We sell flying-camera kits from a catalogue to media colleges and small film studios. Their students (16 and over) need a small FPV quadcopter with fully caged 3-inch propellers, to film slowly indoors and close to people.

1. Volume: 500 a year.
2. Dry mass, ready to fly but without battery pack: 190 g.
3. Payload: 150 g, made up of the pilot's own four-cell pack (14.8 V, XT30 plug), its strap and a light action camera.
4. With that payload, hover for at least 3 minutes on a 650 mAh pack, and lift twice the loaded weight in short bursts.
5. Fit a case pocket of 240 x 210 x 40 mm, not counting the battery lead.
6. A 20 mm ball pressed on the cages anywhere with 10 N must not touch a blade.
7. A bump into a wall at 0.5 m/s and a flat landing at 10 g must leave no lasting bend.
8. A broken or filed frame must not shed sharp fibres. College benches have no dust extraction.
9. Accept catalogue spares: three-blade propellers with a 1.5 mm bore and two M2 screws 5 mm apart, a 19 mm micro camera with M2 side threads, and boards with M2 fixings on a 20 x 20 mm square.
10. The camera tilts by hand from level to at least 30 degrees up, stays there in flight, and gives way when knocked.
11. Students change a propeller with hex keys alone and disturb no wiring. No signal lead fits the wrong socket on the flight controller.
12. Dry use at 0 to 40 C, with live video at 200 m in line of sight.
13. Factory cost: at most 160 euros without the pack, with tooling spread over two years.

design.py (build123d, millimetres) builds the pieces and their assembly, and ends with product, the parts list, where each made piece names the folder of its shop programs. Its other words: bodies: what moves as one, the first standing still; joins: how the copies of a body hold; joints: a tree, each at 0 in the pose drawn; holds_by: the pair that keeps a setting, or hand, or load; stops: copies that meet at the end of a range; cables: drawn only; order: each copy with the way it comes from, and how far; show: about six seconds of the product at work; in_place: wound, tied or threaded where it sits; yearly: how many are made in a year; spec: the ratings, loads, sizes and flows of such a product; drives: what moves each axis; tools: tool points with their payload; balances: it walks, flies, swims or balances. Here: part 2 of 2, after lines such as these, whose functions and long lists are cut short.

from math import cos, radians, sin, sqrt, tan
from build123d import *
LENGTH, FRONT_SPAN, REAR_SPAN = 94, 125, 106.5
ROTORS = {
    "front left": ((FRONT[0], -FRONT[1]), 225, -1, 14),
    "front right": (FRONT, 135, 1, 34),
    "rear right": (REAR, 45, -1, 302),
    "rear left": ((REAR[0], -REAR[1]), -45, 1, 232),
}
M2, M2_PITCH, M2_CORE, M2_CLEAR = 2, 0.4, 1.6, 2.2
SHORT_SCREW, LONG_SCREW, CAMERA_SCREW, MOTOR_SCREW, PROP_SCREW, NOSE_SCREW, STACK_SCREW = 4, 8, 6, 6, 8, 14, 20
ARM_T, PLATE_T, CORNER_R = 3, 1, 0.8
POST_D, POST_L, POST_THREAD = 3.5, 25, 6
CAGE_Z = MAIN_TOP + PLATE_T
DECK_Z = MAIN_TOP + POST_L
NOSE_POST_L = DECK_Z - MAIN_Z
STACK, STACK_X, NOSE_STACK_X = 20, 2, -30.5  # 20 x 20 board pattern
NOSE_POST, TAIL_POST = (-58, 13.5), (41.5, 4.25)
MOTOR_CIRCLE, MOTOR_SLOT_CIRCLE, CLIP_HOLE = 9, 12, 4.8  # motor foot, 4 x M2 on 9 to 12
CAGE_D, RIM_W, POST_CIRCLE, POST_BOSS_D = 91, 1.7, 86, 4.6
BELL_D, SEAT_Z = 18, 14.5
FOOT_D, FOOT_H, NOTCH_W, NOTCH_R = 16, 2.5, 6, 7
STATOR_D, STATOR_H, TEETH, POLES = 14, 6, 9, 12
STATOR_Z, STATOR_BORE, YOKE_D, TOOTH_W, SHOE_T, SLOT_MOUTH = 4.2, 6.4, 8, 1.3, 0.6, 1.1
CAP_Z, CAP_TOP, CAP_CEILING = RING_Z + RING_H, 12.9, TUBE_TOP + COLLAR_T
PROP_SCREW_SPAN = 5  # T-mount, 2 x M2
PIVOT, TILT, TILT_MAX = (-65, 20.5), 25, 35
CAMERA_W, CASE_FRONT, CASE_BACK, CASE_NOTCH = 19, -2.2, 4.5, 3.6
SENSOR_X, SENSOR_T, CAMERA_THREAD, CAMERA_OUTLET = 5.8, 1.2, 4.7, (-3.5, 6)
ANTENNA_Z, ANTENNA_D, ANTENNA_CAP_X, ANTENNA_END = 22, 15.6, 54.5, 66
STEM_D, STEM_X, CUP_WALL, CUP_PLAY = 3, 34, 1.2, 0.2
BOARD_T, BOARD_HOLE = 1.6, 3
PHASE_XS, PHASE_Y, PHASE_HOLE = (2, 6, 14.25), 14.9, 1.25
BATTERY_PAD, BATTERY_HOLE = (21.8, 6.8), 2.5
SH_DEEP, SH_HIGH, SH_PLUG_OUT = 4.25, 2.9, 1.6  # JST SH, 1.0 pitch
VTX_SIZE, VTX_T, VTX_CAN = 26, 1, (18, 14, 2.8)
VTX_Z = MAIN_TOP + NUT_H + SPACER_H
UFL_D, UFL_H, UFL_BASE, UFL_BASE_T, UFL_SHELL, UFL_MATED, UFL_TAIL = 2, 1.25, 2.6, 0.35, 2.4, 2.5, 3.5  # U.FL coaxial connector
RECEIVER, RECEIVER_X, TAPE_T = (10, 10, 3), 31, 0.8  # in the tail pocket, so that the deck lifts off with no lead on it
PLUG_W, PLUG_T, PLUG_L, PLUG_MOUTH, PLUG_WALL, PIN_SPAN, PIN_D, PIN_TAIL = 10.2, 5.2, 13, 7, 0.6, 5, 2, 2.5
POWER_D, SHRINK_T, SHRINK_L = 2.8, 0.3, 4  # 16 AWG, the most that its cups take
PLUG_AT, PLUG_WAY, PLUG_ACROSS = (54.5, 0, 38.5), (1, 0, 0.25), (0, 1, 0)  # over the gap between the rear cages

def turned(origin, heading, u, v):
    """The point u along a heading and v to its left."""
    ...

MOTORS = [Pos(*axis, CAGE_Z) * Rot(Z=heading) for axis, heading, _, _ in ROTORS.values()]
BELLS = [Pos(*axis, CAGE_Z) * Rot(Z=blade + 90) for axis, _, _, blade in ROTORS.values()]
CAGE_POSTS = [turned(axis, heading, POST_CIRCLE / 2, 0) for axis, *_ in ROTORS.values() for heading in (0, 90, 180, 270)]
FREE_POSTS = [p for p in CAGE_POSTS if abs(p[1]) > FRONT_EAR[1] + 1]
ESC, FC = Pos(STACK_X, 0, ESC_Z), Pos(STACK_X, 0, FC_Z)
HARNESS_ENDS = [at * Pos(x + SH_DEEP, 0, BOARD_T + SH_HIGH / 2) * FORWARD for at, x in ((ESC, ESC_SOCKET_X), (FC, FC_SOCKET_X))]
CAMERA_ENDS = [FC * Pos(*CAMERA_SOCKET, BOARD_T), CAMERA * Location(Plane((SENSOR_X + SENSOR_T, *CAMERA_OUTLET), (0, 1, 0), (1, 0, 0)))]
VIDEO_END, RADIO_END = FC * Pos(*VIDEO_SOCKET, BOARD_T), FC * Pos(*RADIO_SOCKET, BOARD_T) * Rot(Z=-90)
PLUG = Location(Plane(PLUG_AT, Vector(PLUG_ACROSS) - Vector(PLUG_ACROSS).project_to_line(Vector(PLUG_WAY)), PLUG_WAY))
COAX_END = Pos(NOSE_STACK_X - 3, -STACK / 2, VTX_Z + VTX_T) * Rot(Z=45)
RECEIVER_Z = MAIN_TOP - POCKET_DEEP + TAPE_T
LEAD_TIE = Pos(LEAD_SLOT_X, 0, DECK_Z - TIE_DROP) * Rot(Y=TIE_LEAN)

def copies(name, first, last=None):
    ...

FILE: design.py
def wire(d, finish, points, ends=(None, None), bodies=()):
    """A cable through points; ends: its headings at both ends; bodies: those of its last points that the frame doesn't carry."""
    points = [Vector(p) for p in points]
    ways = [(b - a).normalized() for a, b in zip(points, points[1:])]
    ways = [Vector(ends[0] or ways[0]), *(a + b for a, b in zip(ways, ways[1:])), Vector(ends[1] or ways[-1])]
    on = ["frame"] * (len(points) - len(bodies)) + list(bodies)
    return {"d": d, "finish": finish, "through": [[body, [round(v, 2) for v in p], [round(v, 3) for v in way.normalized()]] for body, p, way in zip(on, points, ways)]}


def spot(at, x=0, y=0, z=0):
    return (at * Pos(x, y, z)).position


def motor_lead(motor, rank):
    """One phase: out of the foot, along the arm, down through the lattice, under the wall and over the board's edge onto its pad."""
    (x, y), _, _, _ = list(ROTORS.values())[motor]
    fore, flank = (1 if x > 0 else -1), (1 if y > 0 else -1)
    side, order = LEAD_LAYS[motor]
    run = [spot(MOTORS[motor], u, side * v + order * (rank - 1) * LEAD_PITCH, z) for u, v, z in LEAD_RUN]
    risers = [(x, flank * y, z) for x, y, z in LEAD_RISERS[motor][rank]]
    return wire(LEAD_D, "black rubber", [*run, *risers, spot(ESC, fore * PHASE_XS[rank], flank * PHASE_Y, BOARD_T + LEAD_D / 2)])


def harness_wire(way, finish):
    """A loop from the speed controller's plug up to the flight controller's; the first way, on the craft's right, is the battery's plus, the second ground."""
    low, high = (spot(at, 3.5 - way, 0, SH_DEEP + SH_PLUG_OUT) for at in HARNESS_ENDS)
    return wire(SIGNAL_D, finish, [low, (low.X - 4, low.Y, (low.Z + high.Z) / 2), high], ((-1, 0, 0), (1, 0, 0)))


def camera_wire(way, finish):
    """5 V, ground and video, on the first three of the camera's six ways; the others are empty. The lead hangs slack for the tilt."""
    board = spot(CAMERA_ENDS[0], way, 0, SH_DEEP + SH_PLUG_OUT)
    behind, camera = (spot(CAMERA_ENDS[1], way - 1.5, 0, SH_DEEP + SH_PLUG_OUT + out) for out in (2, 0))
    bend = (board.X - 4, board.Y - 0.4 + 0.9 * way, 27.8)
    return wire(SIGNAL_D, finish, [board, bend, (-20, 8 + way, 26.5), (-33, 4.5 + way, 18), (-42, camera.Y + 3, 16), behind, camera], ((0, 0, 1), None), ["camera"] * 2)


def video_wire(way, finish):
    plug, lane = spot(VIDEO_END, way, 0, SH_DEEP + SH_PLUG_OUT), 12 + 0.8 * way
    if way < -1:  # the first way is the supply, which passes under the transmitter
        return wire(SIGNAL_D, finish, [plug, (plug.X - 4, 12.3, 28), (-12, 13.5, 23.5), (-17, 14.5, 13), (-23, 13.6, 7.4), (-31, 9, 6.8), (-36, 2.4, 6.8), (-40.7, -3.6, 7.4), (-42.3, -6, VTX_Z)], (ABOVE, None))
    return wire(SIGNAL_D, finish, [plug, (plug.X - 4, lane, 29.5), (-14, lane, 27.5), (-24, lane, 22), (NOSE_STACK_X + 1.5 * way, 11.5, VTX_Z + VTX_T)], (ABOVE, BELOW))


def radio_wire(way, finish):
    """From the flight controller's plug round the capacitor and the black battery lead to the receiver's pads; the plug's fifth way is empty."""
    plug = spot(RADIO_END, way - 0.5, 0, SH_DEEP + SH_PLUG_OUT)
    lane = 0.85 * way
    over = [(plug.X + 4, plug.Y + 2, 28), (23 + lane / 2, 6.5 - lane, 25.5), (29 + lane, 8 - lane / 2, 18), (RECEIVER_X + 1.4 * way, 5, 12)]
    return wire(SIGNAL_D, finish, [plug, *over, (RECEIVER_X + 1.5 * way, 3.5, RECEIVER_Z + RECEIVER[2])], (ABOVE, BELOW))


def battery_lead(side, finish, over):
    rise = [spot(ESC, BATTERY_PAD[0], side * BATTERY_PAD[1], BOARD_T), (27.5, side * 2.9, 22.7), spot(LEAD_TIE, 0, side * POWER_D / 2)]
    return wire(POWER_D, finish, [*rise, *over, spot(PLUG, side * PIN_SPAN / 2, 0, -PIN_TAIL)], (ABOVE, PLUG_WAY))


def thread(male, start, end):
    return {"male": male, "d": M2, "pitch": M2_PITCH, "from": list(start), "to": list(end)}


def bought_screw(kind, length, lock=""):
    return {"bought": f"{kind} screw M2x{length}{lock}", "material": "steel", "finish": "blackened steel", "threads": [thread(True, (0, 0, 0), (0, 0, -length))]}


def post_threads(length):
    return [thread(False, (0, 0, 0), (0, 0, POST_THREAD)), thread(False, (0, 0, length), (0, 0, length - POST_THREAD))]


def put(names, way, travel=40):
    return {"put": names, "from": list(way), "travel": travel}


def motor_steps(k):
    """Builds motor k aside: the rotor, the fixed half, and the clip that keeps them together.
    Once its glue has set, the rotor is spun and trimmed to 0.01 g mm with a dab of putty inside the cap"""
    lower, upper = 2 * k - 1, 2 * k
    slot = spot(BELLS[k - 1], -1) - spot(BELLS[k - 1])
    return [
        {"group": f"rotor {k}", "steps": [
            {"put": [f"Bell cap-{k}"]}, put([f"Motor shaft-{k}"], BELOW), put([f"Flux ring-{k}"], BELOW),
            put(copies("Rotor magnet", POLES * (k - 1) + 1, POLES * k), BELOW)]},
        {"group": f"motor {k}", "steps": [
            {"put": [f"Motor base-{k}"]},
            put([f"Bearing outer ring-{lower}", f"Bearing inner ring-{lower}"], BELOW), put([f"Bearing outer ring-{upper}", f"Bearing inner ring-{upper}"], ABOVE),
            put([f"Stator-{k}", f"Winding-{k}"], ABOVE), put([f"@rotor {k}"], ABOVE), put([f"Shim-{k}"], BELOW),
            {"put": [f"E-clip-{k}"], "path": [list(slot * 3), [0, 0, -10]]}]},
    ]


ABOVE, BELOW, AHEAD, ASTERN = (0, 0, 1), (0, 0, -1), (-1, 0, 0), (1, 0, 0)
LEAD_D, SIGNAL_D, COAX_D = 1.4, 0.7, 1.2  # 24 and 30 AWG, and 1.13 coaxial
LEAD_PITCH, LEAD_LAYS = 1.65, ((-1, -1), (1, 1), (1, -1), (1, 1))  # each motor's side of its arm, and the order of its three leads
LEAD_RUN = [(-5.6, 0, 2.3), (-10, 0.5, 1.1), (-17, 4.6, 1), (-24, 9, 1.2), (-31, 11.5, -0.8), (-37.5, 11, -2)]
FRONT_RISERS = (
    [(-20.2, 24.9, 5.4), (-12.4, 22.1, 8.9), (-5.3, 19, 11.4)],
    [(-21.5, 23.7, 5.4), (-14, 20.2, 9.2), (-8.3, 17.4, 11.4)],
    [(-23.3, 22.6, 5.4), (-18, 18.6, 10.4), (-15.4, 16.9, 11.5)],
)
LEAD_RISERS = (FRONT_RISERS, FRONT_RISERS, (
    [(6.2, 29.2, 5.6), (3.2, 23.5, 9.5), (3.1, 19.2, 11.4)],
    [(7.5, 28.1, 5.7), (5.9, 23.1, 9.5), (6.4, 19.2, 11.4)],
    [(8.9, 26.7, 5.5), (9.3, 21.4, 9.1), (12.9, 17.5, 11.4)],
), (
    [(24.1, 13.7, 5.1), (21.7, 11.3, 8.2), (18.1, 11.9, 12.6), (12.6, 13.2, 14.1)],
    [(25.4, 13, 5), (23.5, 10.6, 7.9), (20.1, 11.6, 13.1), (15.8, 14, 14.2)],
    [(27.5, 11.4, 5.2), (27.3, 8.4, 9.8), (25.5, 10.6, 15.3), (21.5, 13.3, 15.8)],
))
MOTOR_NUMBERS = range(1, 5)
PROPELLERS = ["Clear propeller CW-1", "Clear propeller CCW-1", "Blue propeller CW-1", "Blue propeller CCW-1"]
# Each post is held by its knurl until its lower screw is in.
POST_SCREWS = [
    *zip((f"Post-{CAGE_POSTS.index(p) + 1}" for p in FREE_POSTS), copies("Short screw", 17, 28)),
    *zip((f"Post-{k}" for k in (2, 8, 14, 12, 17, 18)), copies("Long screw", 1, 6)),
    *zip(copies("Nose post", 1, 2), copies("Short screw", 33, 34)),
]
CAMERA_PARTS = ["Camera case-1", "Camera lens-1", "Lens glass-1", "Camera board-1", "Camera socket-1"]
SHEET = {"material": "aluminium 7075-T6", "finish": "dark grey anodised aluminium"}
STATOR_UNIT, BEARING_UNIT = "wound stator 1406, 9 teeth, 3600 rpm/V, 14.8 V", "ball bearing MR52ZZ 2x5x2.5"
PROP_UNIT = "three-blade propeller 3 x 2.3 inch, balanced, T-mount with 1.5 bore"
CAMERA_UNIT, VIDEO_UNIT, PLUG_UNIT = "FPV micro camera 19 mm, 5 V 0.5 W", "video transmitter 5.8 GHz 200 mW, 5 V 2 W", "XT30 battery plug, 15 A lasting, 30 A burst"

product = {
    "name": "Caged 3-inch cinewhoop FPV quadcopter",
    "yearly": 500,
    "pieces": {
        "Main plate": {"folder": "main_plate", **SHEET},
        "Nose plate": {"folder": "nose_plate", **SHEET},
        "Deck": {"folder": "deck", **SHEET},
        "Lower lattice": {"folder": "lower_lattice", **SHEET},
        "Upper lattice": {"folder": "upper_lattice", **SHEET},
        "Duct wall": {"folder": "duct_wall", "material": "PP", "finish": "#1e2023 plastic"},
        "Post": {"folder": "post", "material": "aluminium 6061-T6", "finish": "black anodised aluminium", "threads": post_threads(POST_L)},
        "Nose post": {"folder": "nose_post", "material": "aluminium 6061-T6", "finish": "black anodised aluminium", "threads": post_threads(NOSE_POST_L)},
        "Motor base": {"folder": "motor_base", "material": "aluminium 6061-T6", "finish": "black anodised aluminium",
                       "threads": [thread(False, (*p, 0), (*p, FOOT_H)) for p in (turned((0, 0), 45 + 90 * k, MOTOR_CIRCLE / 2, 0) for k in range(4))]},
        "Bell cap": {"folder": "bell_cap", "material": "aluminium 6061-T6", "finish": "aluminium",
                     "threads": [thread(False, (x, 0, SEAT_Z), (x, 0, CAP_CEILING)) for x in (-PROP_SCREW_SPAN / 2, PROP_SCREW_SPAN / 2)]},
        "Flux ring": {"folder": "flux_ring", "material": "mild steel S235", "finish": "#2456a8 paint"},
        "Motor shaft": {"folder": "motor_shaft", "material": "stainless steel 420", "finish": "stainless steel"},
        # Catalogue propellers, which the pilot replaces as they wear
        "Clear propeller CW": {"bought": f"{PROP_UNIT}, clockwise, clear", "material": "PC", "finish": "clear"},
        "Clear propeller CCW": {"bought": f"{PROP_UNIT}, anticlockwise, clear", "material": "PC", "finish": "clear"},
        "Blue propeller CW": {"bought": f"{PROP_UNIT}, clockwise, blue", "material": "PC", "finish": "#12aee0 plastic"},
        "Blue propeller CCW": {"bought": f"{PROP_UNIT}, anticlockwise, blue", "material": "PC", "finish": "#12aee0 plastic"},
        "Left cheek": {"folder": "left_cheek", "material": "PA12", "finish": "#d42a36 plastic"},
        "Right cheek": {"folder": "right_cheek", "material": "PA12", "finish": "#d42a36 plastic"},
        "Antenna holder": {"folder": "antenna_holder", "material": "PA12", "finish": "#b3141f plastic"},
        "Speed controller": {"folder": "speed_controller", "material": "FR4", "finish": "black plastic"},
        "Flight controller": {"folder": "flight_controller", "material": "FR4", "finish": "black plastic"},
        "Stator": {"bought": STATOR_UNIT, "material": "electrical steel M270-35A", "finish": "#3d5a45 paint", "grams": 3.2},
        "Winding": {"bought": STATOR_UNIT, "material": "copper", "finish": "copper", "grams": 1.8},
        "Rotor magnet": {"bought": "arc magnet N52H 6 x 3.3 x 1", "material": "steel", "finish": "nickel", "grams": 0.15},
        "Bearing outer ring": {"bought": BEARING_UNIT, "material": "bearing steel 100Cr6", "finish": "steel", "grams": 0.15},
        "Bearing inner ring": {"bought": BEARING_UNIT, "material": "bearing steel 100Cr6", "finish": "steel", "grams": 0.05},
        "Shim": {"bought": "brass shim washer 2 x 2.9 x 0.3", "material": "brass C260", "finish": "brass"},
        "E-clip": {"bought": "DIN6799 1.5", "finish": "steel"},
        "Propeller screw": bought_screw("button head socket", PROP_SCREW, " with nylon patch"),
        "Motor screw": bought_screw("socket cap", MOTOR_SCREW, " with thread lock"),
        "Nose screw": {"bought": f"ISO4762 M2x{NOSE_SCREW}", "finish": "blackened steel"},
        "Stack screw": bought_screw("fully threaded socket cap", STACK_SCREW),
        "Short screw": bought_screw("flanged button head socket", SHORT_SCREW, " with nylon patch"),
        "Long screw": bought_screw("flanged button head socket", LONG_SCREW, " with nylon patch"),
        "Camera screw": bought_screw("flanged button head socket", CAMERA_SCREW, " with nylon patch"),
        "Nut": {"bought": "ISO4032 M2", "finish": "blackened steel"},
        "Lock nut": {"bought": "ISO10511 M2", "finish": "blackened steel"},
        "Spacer": {"bought": "nylon spacer M2 x 3", "material": "PA6", "finish": "black plastic"},
        "Grommet": {"bought": "silicone damping grommet M2", "material": "silicone", "finish": "black rubber"},
        "Thermal pad": {"bought": "soft thermal gap pad 15 x 8 x 3, 3 W/mK, boron nitride filled, insulating, self-adhesive", "material": "silicone", "finish": "dark grey rubber", "grams": 0.5},
        "Capacitor": {"bought": "low-ESR electrolytic capacitor 220 uF 35 V, 8 x 11.5", "material": "aluminium", "finish": "#1b1b1d plastic", "grams": 1},
        "Harness socket": {"bought": "JST SH socket SM08B-SRSS-TB", "material": "PA6", "finish": "#efe9da plastic"},
        "Harness plug": {"bought": "JST SH plug SHR-08V-S", "material": "PA6", "finish": "white plastic"},
        "Four-way socket": {"bought": "JST SH socket BM04B-SRSS-TB", "material": "PA6", "finish": "#efe9da plastic"},
        "Four-way plug": {"bought": "JST SH plug SHR-04V-S", "material": "PA6", "finish": "white plastic"},
        "Five-way socket": {"bought": "JST SH socket BM05B-SRSS-TB", "material": "PA6", "finish": "#efe9da plastic"},
        "Five-way plug": {"bought": "JST SH plug SHR-05V-S", "material": "PA6", "finish": "white plastic"},
        "Three-way socket": {"bought": "JST SH socket BM03B-SRSS-TB", "material": "PA6", "finish": "#efe9da plastic"},
        "Three-way plug": {"bought": "JST SH plug SHR-03V-S", "material": "PA6", "finish": "white plastic"},
        "Video transmitter": {"bought": VIDEO_UNIT, "material": "FR4", "finish": "#8f96a3 plastic", "grams": 3},
        "Transmitter shield": {"bought": VIDEO_UNIT, "material": "steel", "finish": "#9aa0ad paint", "grams": 1},
        "Antenna socket": {"bought": VIDEO_UNIT, "material": "brass C260", "finish": "gold", "grams": 0.02},
        "Antenna plug": {"bought": "U.FL coaxial plug", "material": "phosphor bronze", "finish": "gold", "grams": 0.06},
        "Receiver": {"bought": "radio receiver 2.4 GHz, sleeved, 5 V 0.3 W", "material": "FR4", "finish": "#17594f plastic", "grams": 1.2},
        "Foam tape": {"bought": "double-sided foam tape 0.8", "material": "foam", "finish": "dark grey plastic"},
        "Camera case": {"bought": CAMERA_UNIT, "material": "ABS", "finish": "#ea1620 plastic", "grams": 1.8,
                        "threads": [thread(False, (0, side * CAMERA_W / 2, 0), (0, side * (CAMERA_W / 2 - CAMERA_THREAD), 0)) for side in (-1, 1)]},
        "Camera lens": {"bought": CAMERA_UNIT, "material": "ABS", "finish": "black plastic", "grams": 1.8},
        "Lens glass": {"bought": CAMERA_UNIT, "material": "glass", "finish": "clear", "grams": 0.1},
        "Camera board": {"bought": CAMERA_UNIT, "material": "FR4", "finish": "#1d1c18 plastic", "grams": 1.6},
        "Camera socket": {"bought": CAMERA_UNIT, "material": "PA6", "finish": "#efe9da plastic", "grams": 0.1},
        "Camera plug": {"bought": "JST SH plug SHR-06V-S", "material": "PA6", "finish": "white plastic"},
        "Pivot bush": {"bought": "brass spacer sleeve 2.1 x 3 x 3", "material": "brass C360", "finish": "brass"},
        "Friction washer": {"bought": "EPDM rubber washer 3.2 x 6 x 1.5, 60 Shore A", "material": "rubber EPDM", "finish": "black rubber"},
        "Lead tie": {"bought": "nylon cable tie 1.8 x 60", "material": "PA6", "finish": "#1f9a86 plastic"},
        "Shrink sleeve": {"bought": "heat-shrink sleeve 4.8, shrunk on", "material": "HDPE", "finish": "black plastic"},
        "Cable tie": {"bought": "nylon cable tie 1.8 x 60", "material": "PA6", "finish": "black plastic"},
        "Antenna": {"bought": "stub antenna 5.8 GHz with U.FL lead", "material": "ABS", "finish": "#e4141f plastic", "grams": 2.4},
        "Battery plug": {"bought": PLUG_UNIT, "material": "PA6", "finish": "#f5c21b plastic", "grams": 0.5},
        "Battery pin": {"bought": PLUG_UNIT, "material": "brass C360", "finish": "gold", "grams": 0.3},
    },
    "bodies": {
        "frame": ["Main plate-1"],
        **{f"{name} rotor": [
            f"Bell cap-{k}", f"Flux ring-{k}", f"Motor shaft-{k}", f"Shim-{k}", f"E-clip-{k}", PROPELLERS[k - 1], *copies("Rotor magnet", POLES * (k - 1) + 1, POLES * k),
            *(copy for piece in ("Bearing inner ring", "Propeller screw") for copy in copies(piece, 2 * k - 1, 2 * k)),
        ] for k, name in zip(MOTOR_NUMBERS, ROTORS)},
        "camera": [*CAMERA_PARTS, "Camera plug-1", *copies("Camera screw", 1, 2), *copies("Pivot bush", 1, 2)],
    },
    "joins": [
        *([f"Stator-{k}", f"Motor base-{k}", "glue"] for k in MOTOR_NUMBERS),
        *([f"Motor shaft-{k}", f"Bell cap-{k}", "press"] for k in MOTOR_NUMBERS),
        *([f"Flux ring-{k}", f"Bell cap-{k}", "press"] for k in MOTOR_NUMBERS),
        *([f"E-clip-{k}", f"Motor shaft-{k}", "snap"] for k in MOTOR_NUMBERS),
        *([f"Bearing outer ring-{n + 1}", f"Motor base-{n // 2 + 1}", "press"] for n in range(8)),
        # The shaft is a push fit in the inner rings, which the balls and the clip keep in place; it draws out by hand
        *([f"Bearing inner ring-{n + 1}", f"Motor shaft-{n // 2 + 1}", "press"] for n in range(8)),
        *([f"Rotor magnet-{n + 1}", f"Flux ring-{n // POLES + 1}", "glue"] for n in range(4 * POLES)),
        ["Capacitor-1", "Speed controller-1", "solder"], ["Harness socket-1", "Speed controller-1", "solder"],
        *([socket, "Flight controller-1", "solder"] for socket in ("Harness socket-2", "Three-way socket-1", "Four-way socket-1", "Five-way socket-1")),
        *([f"{kind} plug-{k}", f"{kind} socket-{k}", "press"] for kind, count in (("Harness", 2), ("Three-way", 1), ("Four-way", 1), ("Five-way", 1), ("Camera", 1)) for k in range(1, count + 1)),
        *([pad, "Main plate-1", "glue"] for pad in copies("Thermal pad", 1, 2)),  # by their own adhesive face; the board then presses them down
        ["Foam tape-1", "Main plate-1", "glue"], ["Receiver-1", "Foam tape-1", "glue"],
        ["Antenna plug-1", "Antenna socket-1", "press"],  # its spring shell clicks into a shallow groove
        ["Cable tie-1", "Antenna-1", "tie"],  # a strap that its own ratchet locks
        ["Antenna holder-1", "Post-17", "press"], ["Antenna holder-1", "Post-18", "press"],
        *([f"Shrink sleeve-{k}", f"Battery pin-{k}", "press"] for k in (1, 2)),  # shrunk on with hot air
    ],
    "joints": [
        *({"name": name, "type": "hinge", "on": "frame", "moves": f"{name} rotor", "at": [*axis, CAGE_Z + STATOR_Z], "axis": [0, 0, hand]} for name, (axis, _, hand, _) in ROTORS.items()),
        {"name": "camera tilt", "type": "hinge", "on": "frame", "moves": "camera", "at": [PIVOT[0], 0, PIVOT[1]], "axis": [0, 1, 0],
         "range": [-TILT, TILT_MAX - TILT], "holds_by": ["Friction washer-1", "Camera case-1"]},  # the right washer presses likewise
    ],
    "stops": [{"joint": "camera tilt", "at": end, "between": ["Camera board-1", f"{side} cheek-1"]} for end, side in ((-TILT, "Left"), (TILT_MAX - TILT, "Right"))],
    # 3600 rpm/V gives 2.65 mN m an ampere: rated at 5.7 A, peak at 11.3 A, 38,000 rpm under load
    "drives": [{"joint": name, "by": [f"Stator-{k}", f"Flux ring-{k}"], "rated": 0.015, "peak": 0.03, "speed": 228000, "brake": False} for k, name in zip(MOTOR_NUMBERS, ROTORS)],
    "tools": [{"on": "Deck-1", "at": [0, 0, DECK_Z + PLATE_T], "payload_kg": 0.15}],  # the pilot's 4S pack, its strap and a light action camera
    "balances": True,
    # Rails
    #   14.8 V (16.8 full), 30 A burst and 15 A lasting: the pilot's 4S pack, XT30 plug, two 16 AWG leads, speed controller; 0.4 A of it through the harness to the flight controller
    #     The flight controller reads the shunt and eases all four throttles so that the pack gives no more than 30 A, and after 10 s no more than 15 A; a loaded hover takes 7 A
    #   5 V, 1 A: the flight controller's converter, for camera, video transmitter and the 4.5 V rail
    #   4.5 V, 0.21 A: through a diode from 5 V or from USB, for the receiver and the flight controller's regulator; USB reaches nothing else
    #   3.3 V, 0.15 A: a converter on the speed controller and a regulator on the flight controller, for the processors, the inertial sensor and the overlay chip
    # Users
    #   four motors, 11.3 A peak each as they speed up: one six-transistor bridge each on the speed controller, three 24 AWG leads; rotor position comes from back-EMF
    #     the speed controller's heat goes through two thermal pads into the main plate
    #   throttle signals and measured current: the eight-way harness between the two controllers
    #   camera: three-way lead to the flight controller; video transmitter: four-way lead, and a coaxial lead to the antenna
    #   receiver: four wires in a five-way plug, so that no two leads on the flight controller can be swapped; disarming or loss of signal stops the motors, and pulling the XT30 isolates the craft
    "cables": [
        battery_lead(-1, "#d8302c plastic", [(38.1, -1.8, 34.9), (46.5, -2.3, 36.5)]),
        battery_lead(1, "black rubber", [(38.1, 1.8, 34.9), (46.5, 2.3, 36.5)]),
        *(motor_lead(motor, rank) for motor in range(4) for rank in range(3)),
        *(harness_wire(way, f"{colour} plastic") for way, colour in enumerate(("red", "black", "yellow", "green", "white", "blue", "orange", "grey"))),
        *(camera_wire(way - 1, f"{colour} plastic") for way, colour in enumerate(("red", "black", "yellow"))),
        *(video_wire(way - 1.5, f"{colour} plastic") for way, colour in enumerate(("red", "black", "yellow", "green"))),
        *(radio_wire(way - 1.5, f"{colour} plastic") for way, colour in enumerate(("red", "black", "white", "green"))),
        wire(COAX_D, "black plastic", [spot(COAX_END, UFL_TAIL, 0, (UFL_H + UFL_MATED) / 2), (-25, -3.5, 17.5), (-15, -3.5, 24.5), (12, -5, 25), (23, -1.2, 23.8), (29, 0, 22.5), (STEM_X, 0, ANTENNA_Z)], ((1, 1, 0), ASTERN)),
        wire(0.9, "#c9c9c4 plastic", [(RECEIVER_X + RECEIVER[0] / 2, 0, RECEIVER_Z + 2.2), (TAIL_POST[0], 0, 7.2), (46.5, -2.3, 6.3), (52.5, -7.5, 5), (57.6, -13.7, 5.2), (63, -22.3, 5.2), (72.5, -27.5, 5.2), (81, -27.8, 5.3)], (ASTERN, None)),
    ],

    "order": [
        *(step for k in MOTOR_NUMBERS for step in motor_steps(k)),
        {"put": ["Main plate-1"]},
        put(["Nose plate-1"], BELOW),
        put(copies("Nose screw", 1, 4) + copies("Stack screw", 1, 4), BELOW),
        put(copies("Nut", 1, 8), ABOVE),
        put(copies("Lower lattice", 1, 4), ABOVE),
        *(put([f"@motor {k}"], ABOVE) for k in MOTOR_NUMBERS),
        put(copies("Motor screw", 1, 16), BELOW),
        *(step for post_name, screw_name in POST_SCREWS for step in (put([post_name], ABOVE), put([screw_name], BELOW))),
        put(["Foam tape-1"], ABOVE),
        put(["Receiver-1"], ABOVE),
        put(copies("Spacer", 1, 4), ABOVE),
        put(["Video transmitter-1", "Transmitter shield-1", "Antenna socket-1"], ABOVE),
        put(copies("Lock nut", 1, 4), ABOVE),
        put(copies("Thermal pad", 1, 2), ABOVE),
        {"group": "speed controller", "steps": [
            {"put": ["Speed controller-1"]}, put(["Capacitor-1", "Harness socket-1"], ABOVE), put(copies("Grommet", 1, 4), ABOVE), put(["Harness plug-1"], AHEAD)]},
        put(["@speed controller"], ABOVE),  # the motor leads are soldered into it from above, while its sides are open
        put(copies("Spacer", 5, 8), ABOVE),
        {"group": "flight controller", "steps": [
            {"put": ["Flight controller-1"]}, put(["Harness socket-2", "Three-way socket-1", "Four-way socket-1", "Five-way socket-1"], ABOVE), put(copies("Grommet", 5, 8), ABOVE)]},
        put(["@flight controller"], ABOVE),
        put(copies("Lock nut", 5, 8), ABOVE),
        put(["Harness plug-2"], AHEAD, 10),
        put(["Three-way plug-1", "Four-way plug-1", "Five-way plug-1"], ABOVE),
        put(copies("Duct wall", 1, 4), ABOVE),
        {"group": "camera", "steps": [
            {"put": CAMERA_PARTS}, put(["Camera plug-1"], spot(Rot(Y=TILT), 1)),
            *(put([name], (0, side, 0)) for k, side, cheek_name in ((1, -1, "Left cheek-1"), (2, 1, "Right cheek-1"))
              for name in (f"Friction washer-{k}", cheek_name, f"Pivot bush-{k}", f"Camera screw-{k}"))]},
        put(["@camera"], ABOVE),
        {"group": "antenna", "steps": [{"put": ["Antenna holder-1"]}, put(["Antenna-1"], ASTERN), {"put": ["Cable tie-1"], "in_place": "tied"}]},
        put(["@antenna"], ABOVE),
        put(["Antenna plug-1"], ABOVE),
        {"put": ["Lead tie-1"], "in_place": "tied"},
        put(["Deck-1"], ABOVE),
        put(copies("Short screw", 29, 32), ABOVE),
        # The plug is soldered on with the speed controller and goes through the deck's slot; it lies between the rear cages, whose upper lattices lift off past it
        put(["Battery plug-1", *copies("Battery pin", 1, 2)], ABOVE),
        put(copies("Shrink sleeve", 1, 2), -Vector(PLUG_WAY).normalized(), 3),
        put(PROPELLERS, ABOVE),
        put(copies("Propeller screw", 1, 8), ABOVE),
        put(copies("Upper lattice", 1, 4), ABOVE),
        put(copies("Short screw", 1, 16), ABOVE),
    ],
    "show": [
        {"move": {"camera tilt": TILT_MAX - TILT}, "seconds": 0.7},
        {"move": {"camera tilt": -TILT}, "seconds": 0.8},
        {"move": {"camera tilt": 0, **dict.fromkeys(ROTORS, 360)}, "seconds": 1},
        {"move": dict.fromkeys(ROTORS, 2160), "seconds": 2, "steady": True},
        {"move": {name: 3600 + 360 * hand for name, (_, _, hand, _) in ROTORS.items()}, "seconds": 1.5, "steady": True},
    ],
    "spec": {"grams": 190, "size": [LENGTH + CAGE_D, FRONT_SPAN + CAGE_D, None], "volts": 14.8},
}
